**Kick-off: outdoor research rover**

Our survey crews are starting satellite-guided driving trials on clients' sites. They need an unmanned rover that carries the positioning equipment and 20 kg of trial instruments. We build our own field equipment and need one a year.

**Use**
- Asphalt, gravel and soft turf. Average ground pressure on turf below 15 kPa.
- At least 0.35 m/s, slopes to 15°, and a turn within a 2 m circle, also on asphalt.
- Two hours of driving on level grass per charge.
- Pass over stones and plants 250 mm high between left and right running gear.
- Dust, mud and splashes. In rain we stop and cover it.

**Size and supply**
- Trailer space is 1.35 x 1.35 m, with 1.1 m of height.
- No more than 65 kg without the instruments.
- Drive supply 24 V, 280 W of rated motor power in all.

**It must carry**
- Our portable power station: 215 x 305 x 230 mm, 10 kg, 100 V outlets. It feeds the computer and sensors.
- A 152 mm survey antenna with a 5/8-11 UNC thread, above everything else on board.
- A stereo camera looking forward, two cameras looking right past the running gear, and a flashing amber light.

**Safety and service**
- Someone walking beside it, on either side, can stop it by hand. Once stopped, or without power, it stays put on the slope.
- Equipment changes between trials, so crews must be able to move it with hand tools.
- One person can exchange a failed drive unit in the field with hand tools.

**Workshop**

We are a small machine shop with two fitters. There will be no moulds or dies made for this vehicle.

---

**What each corner must carry**

I budget 53 kg for the bare rover and size the drive for 57 kg, since budgets forget things. With 20 kg of instruments that is 77 kg, or about 760 N: on average 190 N on each of four corners.

The hard case is turning on asphalt, not the slope. On 15° the rover needs 760 x sin 15° = 197 N plus rolling drag, shared by all drives. Turning drags rubber sideways.

**Short tracks instead of wheels**

At 15 kPa, four wheels need 127 cm² of contact each. A tyre 100 mm wide that flattens by 15 mm would have to be about 280 mm across. Its 127 mm loaded radius takes about 2.7 times the torque of a small track sprocket for the same push.

Two full-length tracks would also spread the load. To support the same length, each belt would be 2 x 1,062 + 300 = 2.4 m long, and a failed drive would mean taking off a whole side.

I choose four short rubber tracks, 66 mm wide, with 262.5 mm between axles. Their pressure is 760 N / (4 x 262.5 x 66 mm²) = 11 kPa. Each pod is a drive unit that one person can lift.

**Turning by skidding**

Swivelling pods would scrub less, but need four more drives and pivots that carry the vehicle. So I first check whether fixed pods can turn.

The pods stand 400 mm ahead of or behind the centre and 500 mm to each side. With a grip of 0.75, each contact can pass 0.75 x 190 = 142 N. Balancing moments splits this into 111 N sideways and 89 N along the track. At the 47.7 mm pitch radius, 89 N asks 4.2 N m. With about 1.1 N m for the track's own drag, the need is 5.3 N m, an estimate to be tested. The pods can be bolted fast.

**A drive inside the track loop**

Four 70 W brushed gearmotors use the permitted 280 W. Each gives 0.186 N m at 3,600 rpm. A 26.9:1 planetary head and a chain from 13 to 21 teeth make 43.5:1. At 77% efficiency that is 6 N m at the track, against 5.3 needed. The speed is 3,600 / 43.5 x 0.3 m = 24.8 m/min, or 0.41 m/s.

A gearmotor in line with the sprocket would stick out 126 mm from the inner side plate. Lying across the loop, with its face on the outer plate, it stands out 53 mm. The chain then runs under a cover milled from plate.

The drivers limit each motor to 7 A, which gives 11 N m at the track. The chain pull is then 11 N m / 21.3 mm = 516 N, under the No. 25 chain's 640 N working load. The gearmotor slides in slots to tension the chain.

The sprocket shaft runs in two 6001 bearings, so the gearhead carries no track tension. It does carry the chain pull, and its maker must confirm that side load. Sprocket, idler and rollers are turned from acetal; shafts and chain wheels are 303 stainless steel. The idler axle slides in slots under two jack screws, with 21 mm to slacken for fitting the track and 6 mm to tighten.

**Keeping the side plates together**

Skidding pushes sideways on the sprocket, and one 3 mm plate can take the whole thrust. Four tapped spacers and the two roller axles tie the plates. Two of the spacers stand 50 mm behind the drive shaft, one above and one below its line, to stop the bearing hubs from spreading. I estimate just under 1 mm of spread in the worst case, on bearing seats 8 mm deep. This must be tested.

The plates are laser-cut 6061, so all their holes and slots come in one cut.

**A table that can be rearranged**

A welded frame would be stiff, but every new instrument would need new holes. Slotted 6063 profile takes a screw anywhere along its length and needs only sawing, drilling and tapping. The frame is 900 x 1,060 mm, on 40 x 60 mm posts 200 mm long.

The 111 N thrust acts 352 mm below the rails: 39 N m at the top of the post. If the joint itself gave nothing, the cross brace would carry 39 N m / 92.5 mm = 420 N, and twice that with the rover on two diagonal pods. Each post therefore has one brace along and one across.

The deck is 3 mm 5052 sheet. Its openings save weight and take straps. The instruments stand at the left rear, over an inner rail.

**Two supplies and one stop**

The power station's AC outlets can't take back braking energy. The motors therefore get their own 25.6 V, 12 Ah lithium iron phosphate battery. Four motors at 7 A draw 28 A, and brakes and contactor 0.8 A, within its 30 A.

Either of two stop buttons in series opens the circuit of the main contactor and of the spring-applied motor brakes. From the right, the one on the control box's door is almost a metre's reach across the deck. The second therefore stands on a post on the right rail, 608 mm up like the first, and between the tracks, so that nobody reaches over them for it. The brakes hold 4 x 0.2 N m x 43.5 / 0.0477 m = 730 N, against 197 N on the slope.

**Antenna, cameras and boxes**

A 32 mm tube lifts the antenna's base to 920 mm, above the next highest point, the control box's handle at 736 mm. An outrigger carries the side cameras beyond the right tracks.

Drivers and computer go in bought IP54 cases. The router, receiver and USB hub get printed nylon boxes, which need no mould.

**Building and exchanging**

Slot nuts go into the profiles first, then the frame is joined on a flat table. Each pod is built on its outer plate: shaft, idler, rollers, spacers, track, inner plate, and last the gearmotor through the inner plate's window. The chain is fitted and covered, and the pod goes under its post. Deck, mast and boxes follow.

A pod comes off with four M6 screws and two in-line plugs.

**Check against the brief**

- Payload 20 kg: the drive is sized for it. The deck's stress and sag between its openings must be worked out, then tested.
- Ground pressure: met, 11 kPa on average with the cleats sunk in.
- Speed: met, 0.41 m/s at rated motor speed, against 0.35.
- Slope: met by calculation. The tracks push 4 x 6 N m / 0.0477 m = 503 N at rated torque, and the brakes hold 730 N.
- Turning: the circle is met at about 1.6 of 2 m. Torque on asphalt is to be tested. There is no suspension, so on uneven ground the rover can rest on two diagonal pods. Each then needs about 10.6 N m of its 11 N m peak, which the motors can give only briefly. That leaves hardly any margin, so one pair of pods needs a rocking beam to keep all four loaded.
- Driving time: to be tested. Grass drag of about 0.12 x 760 N = 91 N at 0.41 m/s takes about 63 W from the battery at 60% efficiency; brakes and contactor add 19 W. 307 Wh / 82 W gives 3.7 hours, less with many turns.
- 250 mm clearance: met over a width of 730 mm. The rails are 352 mm up. A lead hung across to the front left pod would sag below 110 mm, so below 250 mm all leads to the pods stay at the sides, at most 42 mm inboard of the motors' ends. They hang loose there, down to about 60 mm, and the crews tie them to the legs before work in tall growth. The legs need cable clips against stones too.
- Trailer: met, 1,175 x 1,185 x 988 mm over screw heads and antenna, within 1,350 x 1,350 x 1,100.
- Mass: 53 kg by budget, roughly 58 kg as drawn, of 65 allowed; to be weighed.
- 24 V and 280 W: met.
- Power station, antenna and cameras: met in size, place and thread. Beacon: amber, but the lamp board must still make it flash.
- Splashes: missed at the power station, otherwise to be tested. The printed boxes have no gasket, the beacon's board is only varnished, and the power station stands open. Water in its 100 V outlets can give a shock, so it needs a splash hood, under which its cooling must be tested. The boxes need gaskets and the board a cover.
- Stop by hand: met on the right; on the left only once a side guard covers the track under one's arm.
- Staying put: met, since the brakes need power to release.
- Moving equipment: partly met. What hangs on a rail slides along it with its slot nuts. The side rails close the cross rails' ends, so for those the crews carry swivel nuts, which go in through the slot's mouth. Units screwed to the deck sheet need new holes. The deck needs rows of slots for its units' screws, and its stiffness must then be worked out again.
- Exchange of a drive unit: to be tested. Screws and plugs need only hand tools, but one person must first raise that corner and block it up. A jack and a stand that reach the rails, 352 mm up, must go with the rover and aren't listed yet.
- No moulds: met for our own pieces, all cut, bent, machined or printed. The track's maker must confirm a stock size.

The tracks have fenders but no side guards, so people must keep their hands and feet away. Someone who reaches over the front left one for the stop button on the door can't, so each track needs a side guard, to be tested for clogging with stones and mud. The model that follows has no side guards, no splash hood and no rows of slots in the deck yet, and all three hold up its release. So do the rocking beam, clips, gaskets, cover, bush, the beacon's flashing, and the jack and stand.

The screw in each drive shaft's end also squeezes the acetal sprocket, which will creep. The fitters retighten it, with fresh threadlocker, after the first day's driving and then before each trial. To end that, a metal bush in the sprocket must take the screw's force.

design.py (build123d, millimetres) builds the pieces and their assembly, and ends with product, the parts list, where each made piece names the folder of its shop programs. Its other words: bodies: what moves as one, the first standing still; joins: how the copies of a body hold; joints: a tree, each at 0 in the pose drawn; flexible: thin and springy; stops: copies that meet at the end of a range; couples: gears, screws, belts and cables; rolls: how it runs on the floor; cables: drawn only; order: each copy with the way it comes from, and how far; show: about six seconds of the product at work; along: threaded on before the wire is fixed; carries: the load of its use; yearly: how many are made in a year; spec: the ratings, loads, sizes and flows of such a product; drives: what moves each axis; tools: tool points with their payload. Part 1 of 4:

FILE: design.py
"""Outdoor research rover: a table of slotted profile on four braced legs, each on a driven rubber crawler pod.

X runs forward along the pods, Y to the left, Z up. The pods are bolted fast and the rover steers by skidding.
"""

import math
from collections import defaultdict

from build123d import *


# ---------------------------------------------------------------- metric fasteners
PITCH = {3: 0.5, 4: 0.7, 5: 0.8, 6: 1.0}
CLEAR = {3: 3.4, 4: 4.5, 5: 5.5, 6: 6.6}
CAP_HEAD = {4: (7, 4, 3), 5: (8.5, 5, 4), 6: (10, 6, 5)}  # ISO 4762: across, high, key
BUTTON_HEAD = {3: (5.7, 1.65, 2), 4: (7.6, 2.2, 2.5), 5: (9.5, 2.75, 3), 6: (10.5, 3.3, 4)}  # ISO 7380
SUNK_HEAD = (11.2, 3.1, 3)  # ISO 10642 M5
NUT, LOCK_NUT, LOCK_COLLAR = (7, 3.2), (8, 4.7), (7.5, 1.5)  # ISO 4032 M4 and ISO 7040 M5: across, high
CLINCH = (6.4, 8.7)  # self-clinching M5 nut: shank, body
STANDOFF_D, STANDOFF_H = 4.2, 10
LARGE_WASHER = (5.3, 15, 1)  # ISO 7093 M5: bore, across, thick
LIMITER_D = 10  # takes a screw's force past a plastic pad
TIE_MOUNT, TIE_W, TIE_LOOP, TIE_DROP = (13, 13, 4), 3.6, 10, 63
COUNTERBORE = 9.5
EDGE_BREAK = 0.5

# ---------------------------------------------------------------- frame: 20 series profile, 6 mm slots for M5 slot nuts
GRID, CORE_D, SLOT_DEPTH = 20, 4.2, 6
SLOT_FLANK = [(3, 0), (3, 2), (5.5, 2), (5.5, 3.2), (2.7, SLOT_DEPTH)]  # from the slot's middle, below the face
VOID_FLANK = [(2.7, 2), (2.7, 3.9), (6, 7.2), (6, 14)]
SLOT_NUT_FLANK, SLOT_NUT_L = [(2.8, 1), (2.8, 2), (5, 2), (5, 3.2), (3, 5.2)], 10
WHEELBASE, TRACK_GAUGE = 800, 1000
FRAME_L, RAIL_W, RAIL_H, CAP_T = 900, 60, 40, 3
SIDE_RAIL_L, CROSS_RAIL_L = FRAME_L - 2 * CAP_T, TRACK_GAUGE - RAIL_W
END_RAIL_W, INNER_RAIL_W = 40, 20
INNER_RAILS_X = (-140, 35)
POST_W, POST_H, CORE_TAP = 40, 200, 15
POST_CORES = [(x, y) for x in (-GRID / 2, GRID / 2) for y in (-GRID, GRID)]
RAIL_BORES = [(end * WHEELBASE / 2 + x, y) for end in (-1, 1) for x, y in POST_CORES]
KEY_HOLE, KEY_HOLE_DEPTH, JOINT_PLATE = 5, 35, (34, 10.4, 1)  # blind joint of rail and post: the way for the key, and the plate in the slot under two screw heads
LIP_T = SLOT_FLANK[1][1]
BRACE_W, SHORT_REACH, LONG_REACH = 20, 115, 145
BRACE_HOLE, BRACE_SEAT = 16, 7  # from the toe of the mitre, and the metal under the screw's head
BRACKET_L, BRACKET_T, BRACKET_HOLE = 40, 5, 30
GUSSET_L, GUSSET_T, GUSSET_HOLE, GUSSET_POCKET, GUSSET_CORNER = 30, 5, 18, 15, 3.2
GUSSET_SECTION = [(0, 0), (GUSSET_L, 0), (GUSSET_L, GUSSET_T), (GUSSET_T, GUSSET_L), (0, GUSSET_L)]
FOOT_L, FOOT_T, SPIGOT_D, SPIGOT_H, SPIGOT_PLAY = POST_W + 2 * GUSSET_L, 8, 20, 4, 0.3
FLANGE_HOLES = [(x * (POST_W / 2 + GUSSET_HOLE), y * GRID) for x in (-1, 1) for y in (-1, 1)]

# ---------------------------------------------------------------- pod: x forward, y up and z outward from its middle
TRACK_PITCH, TRACK_PITCHES, SPROCKET_TEETH, TRACK_W = 25, 33, 12, 66
AXLE_X = (TRACK_PITCHES - SPROCKET_TEETH) * TRACK_PITCH / 4
WHEEL_R, CARCASS_T, CLEAT_H, CLEAT_L = 46, 4, 6, 18
AXLE_Z = WHEEL_R + CARCASS_T + CLEAT_H
LUG_H, LUG_ROOT, LUG_TIP, LUG_W = 6, 10, 6, 9.5  # two rows of drive lugs inside the track
WHEEL_W, SPROCKET_RECESS, POCKET_W, POCKET_R = 46, 66, 10.4, 44
PLATE_T, PLATE_R, PLATE_IN = 3, 44, 35
PLATE_OUT = PLATE_IN + PLATE_T
PLATE_CREST = [(-AXLE_X, 0), (-AXLE_X - 9, 36), (-126, 70), (-38, 70), (-30, 90), (30, 90), (42, PLATE_R), (42, 0)]
SADDLE_Z, SADDLE_H, SADDLE_CORNER, SADDLE_TAP = 74, 14, 3, 16  # leaves 16 mm between cleats and fender for stones and mud
SADDLE_SCREWS = [(x, SADDLE_Z + SADDLE_H / 2) for x in (-20, 20)]
FENDER_L, FENDER_W, FENDER_T, FENDER_LIP, FENDER_NOTCH, FENDER_HOLE_X = 270, 81, 1.5, 11, (84, 69), 38
BIG_BEARING, SMALL_BEARING = (12, 28, 8, 17.1), (8, 22, 7, 12.5)  # 6001 and 608: bore, outside, width, inner ring
SHAFT_FIT, HUB_FIT, DRUM_FIT = 0.008, 0.01, 0.1  # interference at the bearings; acetal loses 0.08 of its own when it is 30 K warmer
HUB_D, HUB_T, HUB_PILOT, HUB_PILOT_H, HUB_MOUTH, HUB_CIRCLE, PILOT_PLAY = 52, 7, 32, 5, 20, 42, 0.2
HUB_HOLES = [(HUB_CIRCLE / 2 * math.cos(math.radians(a)), HUB_CIRCLE / 2 * math.sin(math.radians(a))) for a in (0, 120, 240)]
BEARING_Z = PLATE_IN - HUB_T
SHAFT_D, RING_D, RING_H = BIG_BEARING[0], 17, BEARING_Z - WHEEL_W / 2
KEY_W, KEYSEAT_DEPTH, KEYWAY_TO, LONG_KEY_L, SHORT_KEY_L = 4, 2.5, 7.8, 40, 9  # DIN 6885
CHAIN_PITCH, CHAIN_LINKS, CHAIN_ROLLER, CHAIN_INSIDE, CHAIN_W, CHAIN_H = 6.35, 40, 3.3, 3.2, 7, 5.8  # ISO 606 No. 25
PINION_TEETH, WHEEL_TEETH, CHAIN_CENTRES, TOOTH_W, TOOTH_SEAT = 13, 21, 72.5, 2.8, 1.72  # the centres are set for 2 mm of sag
CHAIN_SLACKEN, CHAIN_TIGHTEN = 0.5, 2.5  # the gearmotor's travel in its slots, which takes up 2% of wear
CHAIN_WHEEL_Z, CHAIN_WHEEL_W, CHAIN_WHEEL_HUB = BEARING_Z + BIG_BEARING[2] + RING_H, 9, 26
CHAIN_FACE = CHAIN_WHEEL_Z + CHAIN_WHEEL_W
PINION_W, PINION_HUB, PINION_SCREW = 10.5, 18, 3.8
SHAFT_ENDS, END_TAP, WASHER_D, WASHER_T = (-39, CHAIN_FACE - 0.5), 12, 18, 1.5
MOTOR_X, MOTOR_D, MOTOR_WINDOW = AXLE_X - CHAIN_CENTRES, 45, 48
GEARHEAD_L, MOTOR_L, REAR_CAP_L = 40, 60, 26  # brake and encoder lie under the rear cap
MOTOR_PILOT, MOTOR_CIRCLE, MOTOR_SHAFT, MOTOR_SHAFT_L = 22, 38, 10, 17  # face of a 45 mm planetary head
MOTOR_KEY_W, MOTOR_KEY_L, MOTOR_KEY_Z, MOTOR_KEY_FLOOR, PINION_KEYWAY_TO = 3, 12, 10, 3.2, 6.4  # DIN 6885
MOTOR_HOLES = [(MOTOR_CIRCLE / 2 * math.cos(math.radians(a)), MOTOR_CIRCLE / 2 * math.sin(math.radians(a))) for a in (0, 90, 180, 270)]
MOTOR_TORQUE, MOTOR_RPM, MOTOR_AMPS, LIMIT_AMPS, GEARHEAD_RATIO = 0.186, 3600, 3.8, 7, 26.9  # the drivers chop the current at the limit
IDLER_COLLAR, IDLER_BORE = 16, 22
AXLE_SQUARE, AXLE_END, SLOT_PLAY, SLACKEN, TIGHTEN = 8, 51, 0.3, 21, 6  # the idler's travel in its slots; from 19 mm of slack the track's lugs pass over both wheels
AXLE_SHOULDER = PLATE_IN - 0.2  # the axle slides freely between the plates
JACK_Z, JACK_L, THRUST_X, THRUST_D, THRUST_H = 46.5, 40, -96, 12, 12
ROLLER_D, ROLLER_BORE, ROLLER_COLLAR = 40, 18, 12
SLEEVE_L, SLEEVE_PLAY = PLATE_IN - WHEEL_W / 2 - 0.3, 0.1  # sleeves pass the side thrust of idler and rollers from their bearings to the plates
ROLLER_FLATS, ROLLER_FLATS_L = 7, 8  # hold the axle while its first screw is driven
ROLLERS = [(x, ROLLER_D / 2 - WHEEL_R) for x in (-38, 15)]
SPACER_D, SPACERS = 12, [(-55, 0), (24, 0), *((81, y) for y in (-21, 21))]  # the pair between gearmotor and sprocket keeps the side thrust of skidding from spreading the hubs
COVER_BOSS, COVER_SCREWS = 12, [(x, 0) for x in (-72, 6)]
COVER_REAR, COVER_REAR_R, COVER_H, COVER_T, COVER_EDGE, COVER_FILLET, SIGHT_D = -156, 30, 20, 3, 8, 3, 8

FOOT_Z = AXLE_Z + SADDLE_Z + SADDLE_H
POST_Z = FOOT_Z + FOOT_T
RAIL_Z = POST_Z + POST_H
RAIL_TOP = RAIL_Z + RAIL_H

# ---------------------------------------------------------------- deck and what stands on it
DECK_L, DECK_W, DECK_T = 800, 972, 3
DECK_TOP = RAIL_TOP + DECK_T
DECK_SCREWS = [(end * (WHEELBASE - GRID) / 2, y) for end in (-1, 1) for y in (-400, -200, 220, 400)] + [(INNER_RAILS_X[1], y) for y in (-300, 300)]
STATION_AT, STATION, STATION_EDGE = (70, 38), (215, 305, 230), 10
STATION_FEET, STATION_FOOT_D = [(x, y) for x in (-83, 83) for y in (-122, 122)], 24
VENT_SIZE, VENT_Z, VENT_SUNK = (192, 160, 3), 112, 2
STATION_PANEL, STATION_DISPLAY, STATION_OUTLETS = (224, 172, 114), (72, 48, 168), (-28, 20, 68)
STATION_OUTLET_Z, STATION_SOCKET_DEPTH = 112, 5
PLUG_SIZE, PLUG_BLADE, PLUG_PITCH, PLUG_GRIP = (26, 20, 30), (1.5, 6.3, 16), 12.7, 0.04  # JIS C 8303 flat blades
STATION_GRIP = (-78, 36, 250, 12)  # the well of the folding handle: x, wide, long, deep
STATION_BAR, STATION_STRAP_Y = (22, 8), 100  # the handle's bar, and where the strap holds it
CASE_AT, CASE, CASE_SEAM, CASE_WALL, CASE_EDGE, CASE_RIM = (-89, 15), (95, 274, 236), -8, 4, 12, (14, 4)
CASE_FEET, CASE_FOOT_D = [(x, y) for x in (-28, 28) for y in (-105, 105)], 16
CASE_HANDLE, CASE_LATCH_Y = (124, 44, 16), 98
BATTERY, BATTERY_POSTS = (77, 181, 167), {"minus": (20, 30), "plus": (20, 70)}
FUSE_HOLDER, FUSE_AT = (14, 26, 12), (20, 95, 217)
CASE_GLAND = (20, 200)  # x and height on the left wall
SHELL_WALL, SHELL_EDGE, SKIRT, SKIRT_PLAY, LEDGE = 2.5, 4, 6, 0.5, 6  # both white cases: the cover's skirt overlaps the base and centres it
SHELL_STEP = SHELL_WALL + SKIRT_PLAY
SEAL_T, SEAL_FREE = 2, 2.8  # sponge gasket on the cover's ledge: squeezed and free
BOX_AT, BOX, BOX_CORNER, TUB_DEPTH, DOOR_DEPTH = (252, 405, 566), (250, 284), 9, 92, 49
HINGE_OUT, HINGES_Y, KNUCKLE_D, KNUCKLE_L, KNUCKLE_PLAY, HINGE_PIN, DOOR_SWING = 6, (-85, 85), 9, 20, 0.3, 3, 110
BUTTON_D, BUTTON_Y, BUTTON_Z = 22.5, 66, 42  # IEC 60947-5-1 panel holes
MAIN_SWITCH_AT, MAIN_SWITCH_BLOCK = (22, -32), (45, 45, 40)  # up and forward on the left wall
HANDLE_SPAN, HANDLE_H, HANDLE_BACK = 104, 30, 17
HANDLE_SCREWS = [(x / 2, 0) for x in (-HANDLE_SPAN, HANDLE_SPAN)]
DOOR_LATCH_L, LID_LATCH_L, LID_LATCH_Y = 100, 60, 85
LATCH_T, LATCH_ROOT, LATCH_CATCH, CATCH_H, BARB_GRIP, LATCH_LIFT = 2, 26, 12, 2.5, 2.2, 5  # a finger lifts the leaf with 20 N
GLAND_D, GLAND_BORE, GLAND_BACK, GLANDS_Y = 16, 10, 27, [30 * k - 100 for k in range(6)]  # M16 x 1.5
MOTOR_LEAD, ENCODER_LEAD, BATTERY_LEAD, CHARGE_LEAD, DATA_LEAD = 2.6, 4, 4, 2.2, 5
SEALING_WASHER, INSERT_SQUEEZE = (14, 1.2, 1), 0.4  # washer: across, free, squeezed
# Rubber inserts of the glands, with a hole for each lead: place and size
BATTERY_INSERT = {"plus": ((2.4, 0), BATTERY_LEAD), "minus": ((-2.4, 0), BATTERY_LEAD)}
CASE_INSERT = {**BATTERY_INSERT, "charge plus": ((0, 3.2), CHARGE_LEAD), "charge minus": ((0, -3.2), CHARGE_LEAD)}
POD_INSERT = {"plus": ((1.9, 1.9), MOTOR_LEAD), "minus": ((-1.9, 1.9), MOTOR_LEAD), "encoder": ((0, -2.3), ENCODER_LEAD)}
STAND_W, STAND_T, STAND_BEND, STAND_H, STAND_FOOT, STAND_Y = 45, 5, 7.5, 250, 62, 55
STAND_BOLTS_Z, STAND_FOOT_HOLES = (-112, 20), (26, 50)
PANEL, PANEL_T = (218, 252), 2
BOARD_T, BOARD_CORNER, BOARD_INSET, BOARD_HOLE = 1.6, 2, 5, 3.2
DRIVER_BOARD, DRIVERS_AT = (100, 96), [(x, -48) for x in (-53, 53)]
CONTROL_BOARD, CONTROL_AT = (130, 100), (-38, 68)
DRIVER_PLUGS = {"supply": (0, 39), "logic": (0, -4), "motor 1": (-25, -39), "motor 2": (25, -39)}
CONTROL_PLUGS = {"supply": (46, 42), "contactor": (58, 20), "stop": (-42, 43), "right stop": (-32, 20), "start": (-28, 43), "usb": (-8, 16), "driver 1": (18, -24), "driver 2": (47, -24),
                 **{f"encoder {k + 1}": (-43 + 21 * k, -43) for k in range(4)}}
LAMP_PLUGS = {"supply": (-18, 0), "beacon": (18, 0)}
CONTACTOR, CONTACTOR_AT, CONTACTOR_EARS, CONTACTOR_EAR_T = (45, 58, 52), (72, 76), 36, 3
LAMP_BOARD, LAMP_AT = (56, 38), (82, -462)
FLAT_AT, FLAT, FLAT_CORNER, FLAT_EDGE, TRAY_DEPTH, LID_DEPTH = (178, -261), (227, 285), 16, 8, 52, 22
GROMMET_LIP, PORT_D, SOCKET_Z = 1.5, 20, 17  # each lead has a port that its plug passes, in line with its socket
PLUGS = {"USB": ((12, 4.5, 9), (16, 8, 22)), "Ethernet": ((11.7, 8, 14), (14, 11, 20)), "DC": ((5.5, 5.5, 9), (10, 10, 24))}  # nose and grip of USB A, 8P8C and 5.5 x 2.1
TNC_D, TNC_PITCH, TNC_L, TNC_PLUG = 11.1, 25.4 / 28, 8, (15, 28)  # 7/16-28 UNEF of TNC plugs
COMPUTER, COMPUTER_SHIFT, COMPUTER_SCREWS = (150, 170, 48), (22, -10), [(x, y) for x in (-50, 50) for y in (-50, 50)]  # VESA 100
STRAP_W, STRAP_T, STRAP_SLOT, FLAT_STRAP_Y = 25, 1.5, (5, 29), -100
SMALL_WALL, SMALL_CORNER, LID_T, LID_BOSS, PILOT_D = 2, 6, 2.5, 9, 2.3  # printed boxes
ROUTER_AT, ROUTER_BOX, ROUTER, ROUTER_SCREWS = (-203, -343), (175, 123, 62), (110, 80, 28), [(0, y) for y in (-28, 28)]
RECEIVER_AT, RECEIVER_BOX, RECEIVER, RECEIVER_SCREWS = (-262, -98), (115, 125, 105), (70, 56, 30), [(x, 0) for x in (-22, 22)]
ROUTER_SHIFT, RECEIVER_SHIFT = (22, 0), (0, 26)  # each unit stands back in its box, so that its plugs can be pulled
ADAPTER_AT, ADAPTER, ADAPTER_SCREWS = (377, 4), (65, 182, 52), [(-18, y) for y in (-60, 60)]
SWITCH_AT, SWITCH, SWITCH_SCREWS = (-32, -428), (76, 84, 46), [(0, y) for y in (-22, 22)]
IMU_AT, IMU, IMU_SCREW_Y, IMU_SEAT = (-419, -509), (48, 42, 25), 9, 15
UNIT_TAP, INSERT_TAP = 8, 11
MAST_AT, MAST_D, MAST_WALL, MAST_L, MAST_PLAY = (INNER_RAILS_X[0], -226), 32, 2, 509, 0.3
MAST_FLANGE, MAST_FLANGE_T, MAST_SCREW_Y, MAST_PLUG, MAST_PIN, MAST_TAP = 70, 8, 26, 44, 22, 12
STUD_D, STUD_PITCH, STUD_L, STUD_COLLAR, STUD_RELIEF = 15.875, 25.4 / 11, 19, 8, (12.6, 5)  # 5/8-11 UNC of survey antennas
ANTENNA_D, ANTENNA_RIM, ANTENNA_H, ANTENNA_SOCKET, ANTENNA_SOCKET_Z = 152, 45, 68, (-24, 24), 8
POLE_AT, POLE_D, POLE_WALL, POLE_L, POLE_PORT = (296, -TRACK_GAUGE / 2), 18, 3, 273, (8, 32)
POLE_FOOT, POLE_FOOT_CORNER, POLE_BOSS_H, POLE_SCREW_X, POLE_SET_Z = (64, 28, 7), 5, 26, 23, 17
BEACON_D, BEACON_BASE_H, BEACON_GLOBE_H, BEACON_NECK, BEACON_SOCKET, BEACON_SET_Z = 48, 18, 44, 30, 12, 5
GLOBE_THREAD, GLOBE_THREAD_L = 36, 4
OUTRIGGERS_X, OUTRIGGER_L, BAR_X, BAR_L = (-125, 0), 130, -67, 315
OUTRIGGER_TIP = -(CROSS_RAIL_L / 2 + OUTRIGGER_L)
OUTRIGGER_HOLES = (105, 50, 30)  # from the inner end: for the radio, and twice for the rail
STOP_POST_X, STOP_POST_L, STOP_BOX, STOP_BOX_Z, STOP_BOX_SCREWS = 155, 280, (68, 68, 45), 256, [(0, y) for y in (-15, 15)]  # the right stop button: between the tracks, and as high as the left one
SIDE_CAMERA, SIDE_CAMERAS_X = (55, 50, 42), (-178, 38)
RADIO, WHIP_BASE, WHIP_L, WHIP_D = (46, 44, 65), 45, 100, 9
HUB_BOX_AT, HUB_BOX, USB_HUB, USB_HUB_SCREWS, HUB_PAD = (-55, -519), (174, 82, 50), (80, 40, 22), [(x, 0) for x in (-25, 25)], 3
HOOD_Y, HOOD_W, HOOD_WALL, HOOD_ROOT, HOOD_SCREW_Y = -31, 122, 2.5, 5, 30
HOOD_SECTION = [(0, -12), (52, -38), (77, -38), (77, 40), (40, 30), (0, 12)]  # forward and up from the rail's upper slot
HOOD_BOSSES = [(y, z) for y in (-55.5, 55.5) for z in (-33, 33)]
VISOR_T, VISOR_WINDOW, STEREO, STEREO_SCREW_Y = 3, (80, 16), (25, 104, 28), 46.5
MARKER_Y, MARKER, MARKER_SCREW_Y = -212, (160, 36, 5), 60

# Openings of the deck: middle and size. They lighten it and take the payload's straps, and the bars between them span from rail to rail
DECK_WINDOWS = [(-265, y, 170, 45) for y in range(90, 450, 80)] + [(-52, 335, 110, 200), (98, 38, 70, 210), (300, 130, 100, 190), (-340, -225, 50, 90), (338, -290, 44, 210), (-55, -280, 100, 130)]
GLAND_WINDOW = (BOX_AT[0] - GLAND_BACK, BOX_AT[1] - 25, 34, 176)

UP, DOWN, FORE, AFT, LEFT, RIGHT = (0, 0, 1), (0, 0, -1), (1, 0, 0), (-1, 0, 0), (0, 1, 0), (0, -1, 0)
BASE, HUNG = (Align.CENTER, Align.CENTER, Align.MIN), (Align.CENTER, Align.CENTER, Align.MAX)

# Sockets of the cased units: the plug, the way that its face looks, and the place along that face
COMPUTER_SOCKETS = {"network": ("Ethernet", AFT, -62), "switch supply": ("DC", AFT, -36), "lamp supply": ("DC", AFT, -10), "receiver": ("USB", AFT, 16), "hub": ("USB", AFT, 42),
                    "adapter": ("DC", LEFT, 4), "control": ("USB", LEFT, 30), "stereo": ("USB", LEFT, 56)}
SWITCH_SOCKETS = {"computer": ("Ethernet", FORE, 26), "supply": ("DC", FORE, 4), "router": ("Ethernet", AFT, -12)}
ROUTER_SOCKETS = {"network": ("Ethernet", AFT, 0)}
RECEIVER_SOCKETS = {"antenna": ("TNC", RIGHT, -15), "computer": ("USB", RIGHT, 15)}
HUB_SOCKETS = {"rear camera": ("USB", AFT, -12), "inertial unit": ("USB", AFT, 12), "front camera": ("USB", FORE, -12), "radio": ("USB", FORE, 12)}


# ================================================================ features and outlines that several pieces share
def facing(point, normal):
    return Location(Plane(origin=point, z_dir=normal))


def holes(points, normal, d, depth):
    """Holes sunk from the points against the face's normal."""
    with Locations(*[facing(p, normal) for p in points]):
        Cylinder(d / 2, depth, align=HUNG, mode=Mode.SUBTRACT)


def drill_depth(size, depth):
    return depth + 3 * PITCH[size]


def tapped(points, normal, size, depth):
    holes(points, normal, size, depth)
    holes(points, normal, size - PITCH[size], drill_depth(size, depth))


def level(points, z):
    return [(x, y, z) for x, y in points]


def corners(size, inset):
    return [(x * (size[0] / 2 - inset), y * (size[1] / 2 - inset)) for x in (-1, 1) for y in (-1, 1)]


def smaller(size, by):
    return size[0] - 2 * by, size[1] - 2 * by


def on_face(size, way, along, z):
    """A place on the upright face of a box that looks way: x along the face, y up, z out."""
    origin = (way[0] * size[0] / 2 + abs(way[1]) * along, way[1] * size[1] / 2 + abs(way[0]) * along, z)
    return Location(Plane(origin, x_dir=Vector(UP).cross(Vector(way)), z_dir=way))


def ports_for(size, sockets, shift, z):
    """In the walls of a box, opposite the sockets of the unit that stands in it."""
    return [on_face(size, way, along + shift[abs(way[0])], z) for _, way, along in sockets.values()]


def pierce(places, d, wall):
    with Locations(*places):
        Cylinder(d / 2, 3 * wall, mode=Mode.SUBTRACT)


def stepped(*runs, inside=False, edge=EDGE_BREAK):
    """The (r, z) outline of turned steps, each (diameter, from, to), with a lead-in chamfer at both ends."""
    line = [(d / 2, z) for d, *ends in runs for z in ends]
    (r0, z0), (r1, z1), lean = line[0], line[-1], edge if inside else -edge
    return [(r0 + lean, z0), (r0, z0 + edge), *line[1:-1], (r1, z1 - edge), (r1 + lean, z1)]


def half_section(outside, inside=None):
    """The face that is revolved about Z."""
    inside = inside or [(0, outside[0][1]), (0, outside[-1][1])]
    with BuildSketch(Plane.XZ) as section:
        Polygon(*outside, *inside[::-1], align=None)
    return section.sketch


def slotted_section(wide, high):
    """Outline, middle void and core centres of a 20 series profile."""
    outline, void = [], []
    for k, (along, across) in enumerate([(wide, high), (high, wide)] * 2):
        def spot(u, below):
            return tuple(round(v, 3) for v in Vector(u, below - across / 2).rotate(Axis.Z, 90 * k))[:2]
        slots = [GRID * (n + 0.5) - along / 2 for n in range(along // GRID)]
        flank = [p for p in VOID_FLANK if p[1] < across / 2]
        outline.append(spot(1 - along / 2, 0))
        for u in slots:
            outline += [spot(u - a, b) for a, b in SLOT_FLANK] + [spot(u + a, b) for a, b in SLOT_FLANK[::-1]]
        outline.append(spot(along / 2 - 1, 0))
        for u in slots[1:]:
            void += [spot(u - GRID / 2 - a, b) for a, b in flank[::-1]] + [spot(u - GRID / 2 + a, b) for a, b in flank]
    cores = [(GRID * (i + 0.5) - wide / 2, GRID * (j + 0.5) - high / 2) for i in range(wide // GRID) for j in range(high // GRID)]
    return outline, list(dict.fromkeys(void)), cores


def profile_face(wide, high, plane):
    outline, void, cores = slotted_section(wide, high)
    with BuildSketch(plane) as section:
        Polygon(*outline, align=None)
        if void:
            Polygon(*void, align=None, mode=Mode.SUBTRACT)
        with Locations(*cores):
            Circle(CORE_D / 2, mode=Mode.SUBTRACT)
    return section.sketch


def rounded_block(size, corner, edge=0, z=0):
    """A block on z with round upright corners and, with edge, a rounded top."""
    with BuildPart(mode=Mode.PRIVATE) as block:
        with BuildSketch(Plane.XY.offset(z)):
            RectangleRounded(size[0], size[1], corner)
        extrude(amount=size[2])
        if edge:
            fillet(block.edges().group_by(Axis.Z)[-1], edge)
    return block.part


# ================================================================ frame and legs
def make_side_rail():
    with BuildPart() as rail:
        extrude(profile_face(RAIL_W, RAIL_H, Plane.YZ), SIDE_RAIL_L / 2, both=True)
        holes(level(RAIL_BORES, RAIL_H / 2), UP, KEY_HOLE, KEY_HOLE_DEPTH)
    return rail.part


def joint_plate_blank():
    with BuildSketch() as blank:
        RectangleRounded(*JOINT_PLATE[:2], 2)
        with GridLocations(GRID, 1, 2, 1):
            Circle(CLEAR[5] / 2, mode=Mode.SUBTRACT)
    return blank.sketch


def make_joint_plate():
    with BuildPart() as plate:
        extrude(joint_plate_blank(), JOINT_PLATE[2])
    return plate.part


def make_end_rail():
    with BuildPart() as rail:
        extrude(profile_face(END_RAIL_W, RAIL_H, Plane.YZ), CROSS_RAIL_L / 2, both=True)
    return rail.part


def make_inner_rail():
    with BuildPart() as rail:
        extrude(profile_face(INNER_RAIL_W, RAIL_H, Plane.YZ), CROSS_RAIL_L / 2, both=True)
    return rail.part


def make_post():
    with BuildPart() as post:
        extrude(profile_face(POST_W, RAIL_W, Plane.XY), POST_H, dir=UP)
        holes(level(POST_CORES, POST_H), UP, 5, CORE_TAP)
        holes(level(POST_CORES, 0), DOWN, 5, CORE_TAP)
    return post.part


def brace_seats(reach):
    """Where each mitre's screw bears, and the way that its head looks."""
    toe = reach / math.sqrt(2)
    return [(Vector(end * toe, BRACE_W / 2) + Vector(-end, -1).normalized() * BRACE_HOLE + (out := Vector(-end, 1).normalized()) * BRACE_SEAT, out) for end in (-1, 1)]


def brace(reach):
    toe = reach / math.sqrt(2)
    with BuildPart() as bar:
        with BuildSketch():
            Polygon((BRACE_W - toe, -BRACE_W / 2), (toe - BRACE_W, -BRACE_W / 2), (toe, BRACE_W / 2), (-toe, BRACE_W / 2), align=None)
        extrude(amount=BRACE_W / 2, both=True)
        for seat, out in brace_seats(reach):
            holes([seat], out, CLEAR[5], BRACE_SEAT + 1)
            holes([seat], -out, COUNTERBORE, BRACE_W)
    return bar.part


def make_short_brace():
    return brace(SHORT_REACH)


def make_long_brace():
    return brace(LONG_REACH)


def gusset_pockets():
    with BuildSketch(Plane.XY.offset(GUSSET_T)) as pockets:
        with Locations(*[(GUSSET_T + GUSSET_L * 0.6, y) for y in (-GRID, 0, GRID)]):
            RectangleRounded(GUSSET_L * 1.2, GUSSET_POCKET, GUSSET_CORNER)
    return pockets.sketch


def make_foot_gusset():
    with BuildPart() as gusset:
        with BuildSketch(Plane.XZ):
            Polygon(*GUSSET_SECTION, align=None)
        extrude(amount=RAIL_W / 2, both=True)
        extrude(gusset_pockets(), GUSSET_L, mode=Mode.SUBTRACT)
        holes([(GUSSET_HOLE, y, GUSSET_T) for y in (-GRID, GRID)], UP, CLEAR[6], GUSSET_T)
        holes([(0, 0, GUSSET_HOLE)], AFT, CLEAR[5], GUSSET_T)
    return gusset.part


def foot_plate_blank():
    with BuildSketch() as blank:
        RectangleRounded(FOOT_L, RAIL_W, 3)
        Circle(SPIGOT_D / 2, mode=Mode.SUBTRACT)
    return blank.sketch


def make_foot_plate():
    with BuildPart() as plate:
        extrude(foot_plate_blank(), FOOT_T)
        holes(level(FLANGE_HOLES, FOOT_T), UP, CLEAR[6], FOOT_T)
        with Locations(*[facing(p, DOWN) for p in level(POST_CORES, 0)]):
            CounterSinkHole(CLEAR[5] / 2, SUNK_HEAD[0] / 2, counter_sink_angle=90)
    return plate.part


# ================================================================ pod
def make_saddle():
    with BuildPart() as saddle:
        add(rounded_block((FOOT_L, 2 * PLATE_IN, SADDLE_H), SADDLE_CORNER))
        with Locations((0, 0, SADDLE_H)):
            Cylinder((SPIGOT_D - SPIGOT_PLAY) / 2, SPIGOT_H, align=BASE)
        chamfer(saddle.edges().sort_by(Axis.Z)[-1], EDGE_BREAK)
        holes(level(FLANGE_HOLES, SADDLE_H), UP, 6, SADDLE_H)
        holes([(x, 0, 0) for x in (-FENDER_HOLE_X, FENDER_HOLE_X)], DOWN, 4, SADDLE_H)
        for side in (-1, 1):
            tapped([(x, side * PLATE_IN, y - SADDLE_Z) for x, y in SADDLE_SCREWS], (0, side, 0), 6, SADDLE_TAP)
    return saddle.part


def side_plate_blank(outer):
    """The outer plate carries the gearmotor's face in slots that tension the chain; the inner one lets its body through."""
    with BuildSketch() as blank:
        SlotCenterToCenter(2 * AXLE_X, 2 * PLATE_R)
        Polygon(*PLATE_CREST[::-1], align=None)
        fillet([v for v in blank.vertices() if v.Y > PLATE_R - 1 and abs(v.X - AXLE_X) > 1], 5)
        with Locations((AXLE_X, 0)):
            Circle(HUB_PILOT / 2, mode=Mode.SUBTRACT)
            with Locations(*HUB_HOLES):
                Circle(CLEAR[4] / 2, mode=Mode.SUBTRACT)
        travel = CHAIN_SLACKEN + CHAIN_TIGHTEN
        with Locations((MOTOR_X + CHAIN_SLACKEN - travel / 2, 0)):
            SlotCenterToCenter(travel, MOTOR_PILOT + PILOT_PLAY if outer else MOTOR_WINDOW, mode=Mode.SUBTRACT)
            if outer:
                with Locations(*MOTOR_HOLES):
                    SlotCenterToCenter(travel, CLEAR[4], mode=Mode.SUBTRACT)
        if outer:
            with Locations(*COVER_SCREWS):
                Circle(CLINCH[0] / 2, mode=Mode.SUBTRACT)
        with Locations((-AXLE_X + (SLACKEN - TIGHTEN) / 2, 0)):
            RectangleRounded(AXLE_SQUARE + SLACKEN + TIGHTEN + 2, AXLE_SQUARE + SLOT_PLAY, 1, mode=Mode.SUBTRACT)
        for size, spots in ((4, [*ROLLERS, (THRUST_X, 0)]), (5, SPACERS), (6, SADDLE_SCREWS)):
            with Locations(*spots):
                Circle(CLEAR[size] / 2, mode=Mode.SUBTRACT)
    return blank.sketch


def make_outer_plate():
    with BuildPart() as plate:
        extrude(side_plate_blank(True), PLATE_T / 2, both=True)
    return plate.part


def make_inner_plate():
    with BuildPart() as plate:
        extrude(side_plate_blank(False), PLATE_T / 2, both=True)
    return plate.part


def make_fender():
    with BuildPart() as fender:
        with BuildSketch(Plane.YZ) as section:
            for less, mode in ((0, Mode.ADD), (FENDER_T, Mode.SUBTRACT)):
                with Locations((0, -FENDER_LIP)):
                    RectangleRounded(FENDER_W - 2 * less, 2 * (FENDER_LIP - less), 2 * FENDER_T - less, mode=mode)
            split(bisect_by=Plane.XZ.offset(FENDER_LIP), keep=Keep.BOTTOM)
        extrude(amount=FENDER_L / 2, both=True)
        with Locations(*[(0, side * (FENDER_NOTCH[1] / 2 + 10)) for side in (-1, 1)]):
            Box(FENDER_NOTCH[0], 20, 4 * FENDER_LIP, mode=Mode.SUBTRACT)
        holes([(x, 0, 0) for x in (-FENDER_HOLE_X, FENDER_HOLE_X)], UP, CLEAR[4], FENDER_T)
    return fender.part


def cover_outline(inset=0):
    """Round at the sprocket, blunter at the idler."""
    with BuildSketch() as outline:
        with Locations(((COVER_REAR + AXLE_X) / 2 + inset / 2, 0)):
            Rectangle(AXLE_X - COVER_REAR - inset, 2 * (PLATE_R - inset))
        fillet(outline.vertices().group_by(Axis.X)[0], COVER_REAR_R - inset)
        with Locations((AXLE_X, 0)):
            Circle(PLATE_R - inset)
    return outline.sketch


def cover_pocket():
    outline = cover_outline(COVER_T)
    with BuildSketch() as pocket:
        add(outline)
        with Locations(*COVER_SCREWS):
            Circle(COVER_BOSS / 2, mode=Mode.SUBTRACT)
    return pocket.sketch


def make_chain_cover():
    with BuildPart() as room:
        extrude(cover_pocket(), COVER_H - COVER_T)
        fillet(room.edges().group_by(Axis.Z)[-1], COVER_FILLET)
    with BuildPart() as cover:
        extrude(cover_outline(), COVER_H)
        fillet(cover.edges().group_by(Axis.Z)[-1], COVER_EDGE)
        add(room.part, mode=Mode.SUBTRACT)
        holes(level(COVER_SCREWS, COVER_H), UP, CLEAR[5], COVER_H)
        holes([(-AXLE_X, 0, COVER_H)], UP, SIGHT_D, COVER_T)  # shows where the idler's axle stands
    return cover.part


HUB_OUTSIDE = stepped((HUB_D, -HUB_T, 0), (HUB_PILOT - PILOT_PLAY, 0, HUB_PILOT_H))
HUB_INSIDE = stepped((BIG_BEARING[1] - HUB_FIT, -HUB_T, BIG_BEARING[2] - HUB_T), (HUB_MOUTH, BIG_BEARING[2] - HUB_T, HUB_PILOT_H), inside=True)


def make_bearing_hub():
    with BuildPart() as hub:
        revolve(half_section(HUB_OUTSIDE, HUB_INSIDE), Axis.Z)
        holes(level(HUB_HOLES, 0), UP, 4, HUB_T)
    return hub.part


SHAFT_OUTSIDE = stepped((SHAFT_D + SHAFT_FIT, SHAFT_ENDS[0], -BEARING_Z), (RING_D, -BEARING_Z, -WHEEL_W / 2), (SHAFT_D + SHAFT_FIT, -WHEEL_W / 2, SHAFT_ENDS[1]))
KEYSEATS = [(-LONG_KEY_L / 2, LONG_KEY_L / 2), (CHAIN_WHEEL_Z - KEY_W / 2, SHAFT_ENDS[1] + KEY_W)]


def keyseats():
    with BuildSketch(Plane((SHAFT_D / 2 - KEYSEAT_DEPTH, 0, 0), x_dir=UP, z_dir=FORE)) as seats:
        for start, end in KEYSEATS:
            with Locations(((start + end) / 2, 0)):
                SlotOverall(end - start, KEY_W)
    return seats.sketch


def make_drive_shaft():
    with BuildPart() as shaft:
        revolve(half_section(SHAFT_OUTSIDE), Axis.Z)
        extrude(keyseats(), KEY_W, mode=Mode.SUBTRACT)
        tapped([(0, 0, SHAFT_ENDS[1])], UP, 4, END_TAP)
    return shaft.part


KEYED_BORE, PINION_BORE = SHAFT_D + 0.03, MOTOR_SHAFT + 0.03
RING_OUTSIDE = stepped((RING_D, 0, RING_H), edge=0.3)
RING_INSIDE = stepped((SHAFT_D + 0.1, 0, RING_H), inside=True, edge=0.3)


def make_shaft_ring():
    with BuildPart() as ring:
        revolve(half_section(RING_OUTSIDE, RING_INSIDE), Axis.Z)
    return ring.part


def keyway(length, wide=KEY_W, to=KEYWAY_TO):
    with Locations((to / 2, 0)):
        Box(to, wide, 2 * length, mode=Mode.SUBTRACT)


SPROCKET_OUTSIDE = stepped((2 * WHEEL_R, -TRACK_W / 2, TRACK_W / 2))
SPROCKET_INSIDE = stepped((SPROCKET_RECESS, -TRACK_W / 2, -WHEEL_W / 2), (KEYED_BORE, -WHEEL_W / 2, WHEEL_W / 2), (SPROCKET_RECESS, WHEEL_W / 2, TRACK_W / 2), inside=True)
SPROCKET_HOLES = (6, 20, 22.5)  # lightening holes: how many, across, from the axis


def lug_pocket():
    with BuildSketch() as pocket:
        SlotCenterPoint((POCKET_R + 5, 0), (POCKET_R, 0), POCKET_W)
    return pocket.sketch


def make_track_sprocket():
    pocket = lug_pocket()
    with BuildPart() as sprocket:
        revolve(half_section(SPROCKET_OUTSIDE, SPROCKET_INSIDE), Axis.Z)
        for z in (-TRACK_W / 2, WHEEL_W / 2):
            with BuildSketch(Plane.XY.offset(z)):
                with PolarLocations(0, SPROCKET_TEETH):
                    add(pocket)
            extrude(amount=(TRACK_W - WHEEL_W) / 2, mode=Mode.SUBTRACT)
        with PolarLocations(SPROCKET_HOLES[2], SPROCKET_HOLES[0], start_angle=30):
            Hole(SPROCKET_HOLES[1] / 2)
        keyway(TRACK_W)
    return sprocket.part


def pitch_radius(teeth):
    return CHAIN_PITCH / 2 / math.sin(math.pi / teeth)


def tip_diameter(teeth):
    return round(CHAIN_PITCH * (0.6 + 1 / math.tan(math.pi / teeth)), 1)


def tooth_gap(teeth):
    """One gap, on +X: the roller's seat, and flanks struck from the two neighbouring seats."""
    seat = Vector(pitch_radius(teeth), 0)
    neighbour = seat.rotate(Axis.Z, 360 / teeth)
    flank = [neighbour + (seat - neighbour).normalized().rotate(Axis.Z, a) * (CHAIN_PITCH - TOOTH_SEAT) for a in (0, 18, 36)]
    other = [Vector(p.X, -p.Y) for p in flank]
    with BuildSketch() as gap:
        with BuildLine():
            ThreePointArc(flank[0], seat - Vector(TOOTH_SEAT, 0), other[0])
            ThreePointArc(*other)
            Polyline(other[2], other[2] + Vector(4, 0), flank[2] + Vector(4, 0), flank[2])
            ThreePointArc(*flank)
        make_face()
    return gap.sketch


def toothed_blank(teeth, hub, width):
    return [*stepped((hub, -width, -TOOTH_W))[:-2], (hub / 2, -TOOTH_W), (tip_diameter(teeth) / 2, -TOOTH_W), (tip_diameter(teeth) / 2, -EDGE_BREAK), (tip_diameter(teeth) / 2 - EDGE_BREAK, 0)]


def tooth_gaps(teeth):
    gap = tooth_gap(teeth)
    with BuildSketch() as gaps:
        with PolarLocations(0, teeth):
            add(gap)
    return gaps.sketch


CHAIN_WHEEL_OUTSIDE, CHAIN_WHEEL_INSIDE = toothed_blank(WHEEL_TEETH, CHAIN_WHEEL_HUB, CHAIN_WHEEL_W), stepped((KEYED_BORE, -CHAIN_WHEEL_W, 0), inside=True)
PINION_OUTSIDE, PINION_INSIDE = toothed_blank(PINION_TEETH, PINION_HUB, PINION_W), stepped((PINION_BORE, -PINION_W, 0), inside=True)


def make_chain_wheel():
    with BuildPart() as wheel:
        revolve(half_section(CHAIN_WHEEL_OUTSIDE, CHAIN_WHEEL_INSIDE), Axis.Z)
        extrude(tooth_gaps(WHEEL_TEETH), TOOTH_W, dir=DOWN, mode=Mode.SUBTRACT)
        keyway(CHAIN_WHEEL_W)
    return wheel.part


def make_chain_pinion():
    with BuildPart() as pinion:
        revolve(half_section(PINION_OUTSIDE, PINION_INSIDE), Axis.Z)
        extrude(tooth_gaps(PINION_TEETH), TOOTH_W, dir=DOWN, mode=Mode.SUBTRACT)
        holes([(0, PINION_HUB / 2, PINION_SCREW - PINION_W)], LEFT, 4, PINION_HUB / 2)
        keyway(PINION_W, MOTOR_KEY_W, PINION_KEYWAY_TO)
    return pinion.part


def end_washer_blank():
    with BuildSketch() as blank:
        Circle(WASHER_D / 2)
        Circle(CLEAR[4] / 2, mode=Mode.SUBTRACT)
    return blank.sketch


def make_end_washer():
    with BuildPart() as washer:
        extrude(end_washer_blank(), WASHER_T)
    return washer.part


def bearing_seats(bearing, bore):
    seat, shoulder = bearing[1] - DRUM_FIT, WHEEL_W / 2 - bearing[2]
    return stepped((seat, -WHEEL_W / 2, -shoulder), (bore, -shoulder, shoulder), (seat, shoulder, WHEEL_W / 2), inside=True)


def collared_axle(bearing, collar, end):
    journal, shoulder = bearing[0] + SHAFT_FIT, WHEEL_W / 2 - bearing[2]
    return stepped((journal, -end, -shoulder), (collar, -shoulder, shoulder), (journal, shoulder, end), edge=0.3)


def axle_sleeve(bearing, collar):
    """Outside and inside. Like the axle's collar, it bears on the inner ring alone."""
    return stepped((collar, 0, SLEEVE_L), edge=0.3), stepped((bearing[0] + SLEEVE_PLAY, 0, SLEEVE_L), inside=True, edge=0.3)


IDLER_OUTSIDE, IDLER_INSIDE = stepped((2 * WHEEL_R, -WHEEL_W / 2, WHEEL_W / 2), edge=1), bearing_seats(BIG_BEARING, IDLER_BORE)
IDLER_HOLES = (8, 20, 31)  # lightening holes: how many, across, from the axis
ROLLER_OUTSIDE, ROLLER_INSIDE = stepped((ROLLER_D, -WHEEL_W / 2, WHEEL_W / 2), edge=1), bearing_seats(SMALL_BEARING, ROLLER_BORE)
IDLER_AXLE_OUTSIDE = collared_axle(BIG_BEARING, IDLER_COLLAR, AXLE_END)
ROLLER_AXLE_OUTSIDE = collared_axle(SMALL_BEARING, ROLLER_COLLAR, PLATE_IN)
IDLER_SLEEVE, ROLLER_SLEEVE = axle_sleeve(BIG_BEARING, IDLER_COLLAR), axle_sleeve(SMALL_BEARING, ROLLER_COLLAR)
SPACER_OUTSIDE = stepped((SPACER_D, -PLATE_IN, PLATE_IN))
THRUST_OUTSIDE = stepped((THRUST_D, 0, THRUST_H))


def make_idler():
    with BuildPart() as idler:
        revolve(half_section(IDLER_OUTSIDE, IDLER_INSIDE), Axis.Z)
        with PolarLocations(IDLER_HOLES[2], IDLER_HOLES[0]):
            Hole(IDLER_HOLES[1] / 2)
    return idler.part


def make_idler_axle():
    with BuildPart() as axle:
        revolve(half_section(IDLER_AXLE_OUTSIDE), Axis.Z)
        for z in (-AXLE_END, AXLE_SHOULDER):
            with BuildSketch(Plane.XY.offset(z)):
                Circle(IDLER_COLLAR / 2)
                Rectangle(AXLE_SQUARE, AXLE_SQUARE, mode=Mode.SUBTRACT)
            extrude(amount=AXLE_END - AXLE_SHOULDER, mode=Mode.SUBTRACT)
        holes([(AXLE_SQUARE / 2, 0, z) for z in (-JACK_Z, JACK_Z)], FORE, 4, AXLE_SQUARE)
    return axle.part


def make_road_roller():
    with BuildPart() as roller:
        revolve(half_section(ROLLER_OUTSIDE, ROLLER_INSIDE), Axis.Z)
    return roller.part


def make_roller_axle():
    with BuildPart() as axle:
        revolve(half_section(ROLLER_AXLE_OUTSIDE), Axis.Z)
        with Locations(*[(0, side * (ROLLER_FLATS + ROLLER_COLLAR) / 2, -PLATE_IN) for side in (-1, 1)]):
            Box(ROLLER_COLLAR, ROLLER_COLLAR, ROLLER_FLATS_L, align=BASE, mode=Mode.SUBTRACT)
        for end in (-1, 1):
            tapped([(0, 0, end * PLATE_IN)], (0, 0, end), 4, END_TAP)
    return axle.part


def make_idler_sleeve():
    with BuildPart() as sleeve:
        revolve(half_section(*IDLER_SLEEVE), Axis.Z)
    return sleeve.part


def make_roller_sleeve():
    with BuildPart() as sleeve:
        revolve(half_section(*ROLLER_SLEEVE), Axis.Z)
    return sleeve.part


def make_plate_spacer():
    with BuildPart() as spacer:
        revolve(half_section(SPACER_OUTSIDE), Axis.Z)
        for end in (-1, 1):
            tapped([(0, 0, end * PLATE_IN)], (0, 0, end), 5, CORE_TAP)
    return spacer.part


def make_thrust_post():
    with BuildPart() as post:
        revolve(half_section(THRUST_OUTSIDE), Axis.Z)
        holes([(0, 0, THRUST_H)], UP, 4, THRUST_H)
    return post.part


# ================================================================ deck, mast, beacon pole and outrigger
def shifted(at, points):
    return [(at[0] + x, at[1] + y) for x, y in points]


STAND_X = BOX_AT[0] - TUB_DEPTH - SEALING_WASHER[2]
STAND_DECK_HOLES = [(STAND_X - back, BOX_AT[1] + side * STAND_Y) for side in (-1, 1) for back in STAND_FOOT_HOLES]
MAST_HOLES = [(0, y) for y in (-MAST_SCREW_Y, MAST_SCREW_Y)]


COMPUTER_HOLES, ROUTER_HOLES, RECEIVER_HOLES = shifted(COMPUTER_SHIFT, COMPUTER_SCREWS), shifted(ROUTER_SHIFT, ROUTER_SCREWS), shifted(RECEIVER_SHIFT, RECEIVER_SCREWS)
CASE_RAIL = [INNER_RAILS_X[0] - CASE_AT[0] + way * INNER_RAIL_W / 2 for way in (-1, 1)]  # the faces of the rail that the battery case's strap goes round


def deck_blank():
    units = shifted(FLAT_AT, COMPUTER_HOLES) + shifted(ROUTER_AT, ROUTER_HOLES) + shifted(RECEIVER_AT, RECEIVER_HOLES) + shifted(ADAPTER_AT, ADAPTER_SCREWS) + shifted(SWITCH_AT, SWITCH_SCREWS)
    round_holes = [
        (CLEAR[5], DECK_SCREWS + STAND_DECK_HOLES + shifted(MAST_AT, MAST_HOLES)),
        (CLEAR[4], units),
        (STANDOFF_D, shifted(LAMP_AT, corners(LAMP_BOARD, BOARD_INSET))),
        (STATION_FOOT_D + 1, shifted(STATION_AT, STATION_FEET)),
        (CASE_FOOT_D + 1, shifted(CASE_AT, CASE_FEET)),
    ]
    half = STRAP_SLOT[0] / 2
    strap_slots = (shifted(FLAT_AT, [(side * (FLAT[0] / 2 + half), FLAT_STRAP_Y) for side in (-1, 1)]) + shifted(CASE_AT, [(CASE_RAIL[0] - half, 0), (CASE[0] / 2 + half, 0)])
                   + shifted(STATION_AT, [(-STATION[0] / 2 - half, side * STATION_STRAP_Y) for side in (-1, 1)]))
    with BuildSketch() as blank:
        RectangleRounded(DECK_L, DECK_W, 5)
        for d, spots in round_holes:
            with Locations(*spots):
                Circle(d / 2, mode=Mode.SUBTRACT)
        for x, y, long, wide in [*DECK_WINDOWS, GLAND_WINDOW]:
            with Locations((x, y)):
                RectangleRounded(long, wide, 12, mode=Mode.SUBTRACT)
        with Locations(*strap_slots):
            RectangleRounded(*STRAP_SLOT, 1.5, mode=Mode.SUBTRACT)
        with Locations(*shifted(ROUTER_AT, [(0, side * (ROUTER_BOX[1] / 2 + half)) for side in (-1, 1)])):
            RectangleRounded(*STRAP_SLOT, 1.5, rotation=90, mode=Mode.SUBTRACT)
    return blank.sketch


def make_deck():
    with BuildPart() as deck:
        extrude(deck_blank(), DECK_T)
    return deck.part


PLUG_D = MAST_D - 2 * MAST_WALL - MAST_PLAY

MAST_FOOT_OUTSIDE = stepped((MAST_FLANGE, -MAST_FLANGE_T, 0), (PLUG_D, 0, MAST_PLUG), edge=1)
STUD_OUTSIDE = stepped((PLUG_D, -MAST_PLUG, 0), (MAST_D, 0, STUD_COLLAR), (STUD_RELIEF[0], STUD_COLLAR, STUD_COLLAR + STUD_RELIEF[1]), (STUD_D, STUD_COLLAR + STUD_RELIEF[1], STUD_COLLAR + STUD_L), edge=1.5)


def make_mast():
    with BuildPart() as mast:
        Cylinder(MAST_D / 2, MAST_L, align=BASE)
        Hole(MAST_D / 2 - MAST_WALL)
        holes([(-MAST_D / 2, 0, z) for z in (MAST_PIN, MAST_L - MAST_PIN)], AFT, CLEAR[5], MAST_D / 2)
    return mast.part


def make_mast_foot():
    with BuildPart() as foot:
        revolve(half_section(MAST_FOOT_OUTSIDE), Axis.Z)
        holes(level(MAST_HOLES, 0), UP, CLEAR[5], MAST_FLANGE_T)
        tapped([(-PLUG_D / 2, 0, MAST_PIN)], AFT, 5, MAST_TAP)
    return foot.part


def make_antenna_stud():
    with BuildPart() as stud:
        revolve(half_section(STUD_OUTSIDE), Axis.Z)
        tapped([(-PLUG_D / 2, 0, -MAST_PIN)], AFT, 5, MAST_TAP)
    return stud.part


def make_beacon_pole():
    with BuildPart() as pole:
        Cylinder(POLE_D / 2, POLE_L, align=BASE)
        Hole(POLE_D / 2 - POLE_WALL)
        holes([(0, POLE_D / 2, POLE_PORT[1])], LEFT, POLE_PORT[0], POLE_D / 2)
    return pole.part


POLE_SOCKET = POLE_D + 0.2


def make_pole_foot():
    with BuildPart() as foot:
        add(rounded_block(POLE_FOOT, POLE_FOOT_CORNER))
        Cylinder(POLE_FOOT[1] / 2, POLE_BOSS_H, align=BASE)
        holes([(0, 0, POLE_BOSS_H)], UP, POLE_SOCKET, POLE_BOSS_H - POLE_FOOT[2])
        holes([(x, 0, POLE_FOOT[2]) for x in (-POLE_SCREW_X, POLE_SCREW_X)], UP, CLEAR[5], POLE_FOOT[2])
        holes([(0, -POLE_FOOT[1] / 2, POLE_SET_Z)], RIGHT, 4, POLE_FOOT[1] / 2)
    return foot.part


def make_outrigger():
    with BuildPart() as arm:
        extrude(profile_face(GRID, GRID, Plane.YZ), OUTRIGGER_L, dir=FORE)
        holes([(x, 0, GRID / 2) for x in OUTRIGGER_HOLES], UP, CLEAR[5], GRID)
        holes([(OUTRIGGER_L, 0, 0)], FORE, 5, CORE_TAP)
    return arm.part


def make_sensor_bar():
    with BuildPart() as bar:
        extrude(profile_face(GRID, GRID, Plane.YZ), BAR_L / 2, both=True)
        holes([(x - BAR_X, -GRID / 2, 0) for x in OUTRIGGERS_X], RIGHT, CLEAR[5], GRID)
        holes([(x - BAR_X, 0, GRID / 2) for x in SIDE_CAMERAS_X], UP, CLEAR[5], GRID)
    return bar.part


def make_stop_post():
    """The rail lies on its left, and the screws to it are sunk like those of a brace."""
    with BuildPart() as post:
        extrude(profile_face(GRID, GRID, Plane.XY), STOP_POST_L, dir=UP)
        seats = [(0, GRID / 2 - BRACE_SEAT, z) for z in (GRID / 2, 3 * GRID / 2)]
        holes(seats, RIGHT, CLEAR[5], BRACE_SEAT + 1)
        holes(seats, LEFT, COUNTERBORE, GRID)
        holes([(0, GRID / 2, STOP_BOX_Z + y) for _, y in STOP_BOX_SCREWS], LEFT, CLEAR[5], GRID)
    return post.part


def marker_blank():
    with BuildSketch() as blank:
        RectangleRounded(*MARKER[:2], 4)
        with Locations(*[(x, GRID / 2) for x in (-MARKER_SCREW_Y, MARKER_SCREW_Y)]):
            Circle(CLEAR[5] / 2, mode=Mode.SUBTRACT)
    return blank.sketch


def make_marker_strip():
    with BuildPart() as strip:
        extrude(marker_blank(), MARKER[2])
    return strip.part


# ================================================================ control box: stands, panel and boards
STAND_BOLTS = [(x, y) for x in (-STAND_Y, STAND_Y) for y in STAND_BOLTS_Z]


def make_box_stand():
    with BuildPart() as stand:
        with BuildSketch(Plane.XZ) as section:
            for less, mode in ((0, Mode.ADD), (STAND_T, Mode.SUBTRACT)):
                with Locations((-STAND_FOOT, STAND_H)):
                    RectangleRounded(2 * (STAND_FOOT - less), 2 * (STAND_H - less), STAND_BEND + STAND_T - less, mode=mode)
            Rectangle(2 * STAND_FOOT, 2 * STAND_H, mode=Mode.INTERSECT)
        extrude(amount=STAND_W / 2, both=True)
        holes([(-back, 0, STAND_T) for back in STAND_FOOT_HOLES], UP, CLEAR[5], STAND_T)
        holes([(0, 0, BOX_AT[2] - DECK_TOP + z) for z in STAND_BOLTS_Z], FORE, CLEAR[5], STAND_T)
    return stand.part


PANEL_STANDOFFS = [p for at in DRIVERS_AT for p in shifted(at, corners(DRIVER_BOARD, BOARD_INSET))] + shifted(CONTROL_AT, corners(CONTROL_BOARD, BOARD_INSET))
CONTACTOR_HOLES = [(0, y) for y in (-CONTACTOR_EARS, CONTACTOR_EARS)]


def panel_blank():
    with BuildSketch() as blank:
        RectangleRounded(*PANEL, 8)
        for d, spots in ((STANDOFF_D, PANEL_STANDOFFS + shifted(CONTACTOR_AT, CONTACTOR_HOLES)), (CLINCH[0], STAND_BOLTS)):
            with Locations(*spots):
                Circle(d / 2, mode=Mode.SUBTRACT)
    return blank.sketch


def make_mounting_panel():
    with BuildPart() as panel:
        extrude(panel_blank(), PANEL_T)
    return panel.part


def bare_board(size):
    with BuildPart() as board:
        add(rounded_block((*size, BOARD_T), BOARD_CORNER))
        holes(level(corners(size, BOARD_INSET), BOARD_T), UP, BOARD_HOLE, BOARD_T)
    return board.part


def make_driver_board():
    return bare_board(DRIVER_BOARD)


def make_control_board():
    return bare_board(CONTROL_BOARD)


def make_lamp_board():
    return bare_board(LAMP_BOARD)


# ================================================================ printed boxes and the camera hood
LID_INSET = SMALL_WALL + LID_BOSS / 2 - 1
LID_RIB, LID_PLAY = 5, 0.3  # ribs that stiffen each lid and locate it in its box


def small_box(size, floor_holes, hole_d, ports, pad=0):
    """An open box with a screw boss in each corner."""
    high = size[2] - LID_T
    with BuildPart() as box:
        add(rounded_block((*size[:2], high), SMALL_CORNER))
        add(rounded_block((size[0] - 2 * SMALL_WALL, size[1] - 2 * SMALL_WALL, high), SMALL_CORNER - SMALL_WALL, z=SMALL_WALL), mode=Mode.SUBTRACT)
        with Locations(*corners(size, LID_INSET)):
            Cylinder(LID_BOSS / 2, high, align=BASE)
        if pad:
            with Locations(*floor_holes):
                Cylinder(LIMITER_D / 2 + 3, pad, align=BASE)
        holes(level(corners(size, LID_INSET), high), UP, PILOT_D, 10)
        holes(level(floor_holes, 0), DOWN, hole_d, SMALL_WALL + pad)
        pierce(ports, PORT_D, SMALL_WALL)
    return box.part


def small_lid(size):
    with BuildPart() as lid:
        add(rounded_block((*size[:2], LID_T), SMALL_CORNER, 1.5))
        with BuildSketch():
            for inset, mode in ((SMALL_WALL + LID_PLAY, Mode.ADD), (2 * SMALL_WALL + LID_PLAY, Mode.SUBTRACT)):
                Rectangle(size[0] - 2 * inset, size[1] - 2 * inset, mode=mode)
            with Locations(*corners(size, LID_INSET)):
                Rectangle(LID_BOSS + 2, LID_BOSS + 2, mode=Mode.SUBTRACT)
        extrude(amount=-LID_RIB)
        holes(level(corners(size, LID_INSET), LID_T), UP, CLEAR[3], LID_T)
    return lid.part


ROUTER_PORTS = ports_for(ROUTER_BOX, ROUTER_SOCKETS, ROUTER_SHIFT, SMALL_WALL + SOCKET_Z)
RECEIVER_PORTS = ports_for(RECEIVER_BOX, RECEIVER_SOCKETS, RECEIVER_SHIFT, SMALL_WALL + SOCKET_Z)
# The hub box hangs floor up: its x points forward and its y to the rover's right. The hub stands on its lid, and its own lead leaves by the first port.
HUB_PORT_Z = HUB_BOX[2] - LID_T - SOCKET_Z
HUB_PORTS = [on_face(HUB_BOX, RIGHT, 0, HUB_PORT_Z), *ports_for(HUB_BOX, HUB_SOCKETS, (0, 0), HUB_PORT_Z)]
HUB_BOX_HOLES = [(x - HUB_BOX_AT[0], HUB_BOX_AT[1] + CROSS_RAIL_L / 2 + d) for x in OUTRIGGERS_X for d in OUTRIGGER_HOLES[1:]]


def make_router_box():
    return small_box(ROUTER_BOX, ROUTER_HOLES, CLEAR[4], ROUTER_PORTS)


def make_router_lid():
    return small_lid(ROUTER_BOX)


def make_receiver_box():
    return small_box(RECEIVER_BOX, RECEIVER_HOLES, CLEAR[4], RECEIVER_PORTS)


def make_receiver_lid():
    return small_lid(RECEIVER_BOX)
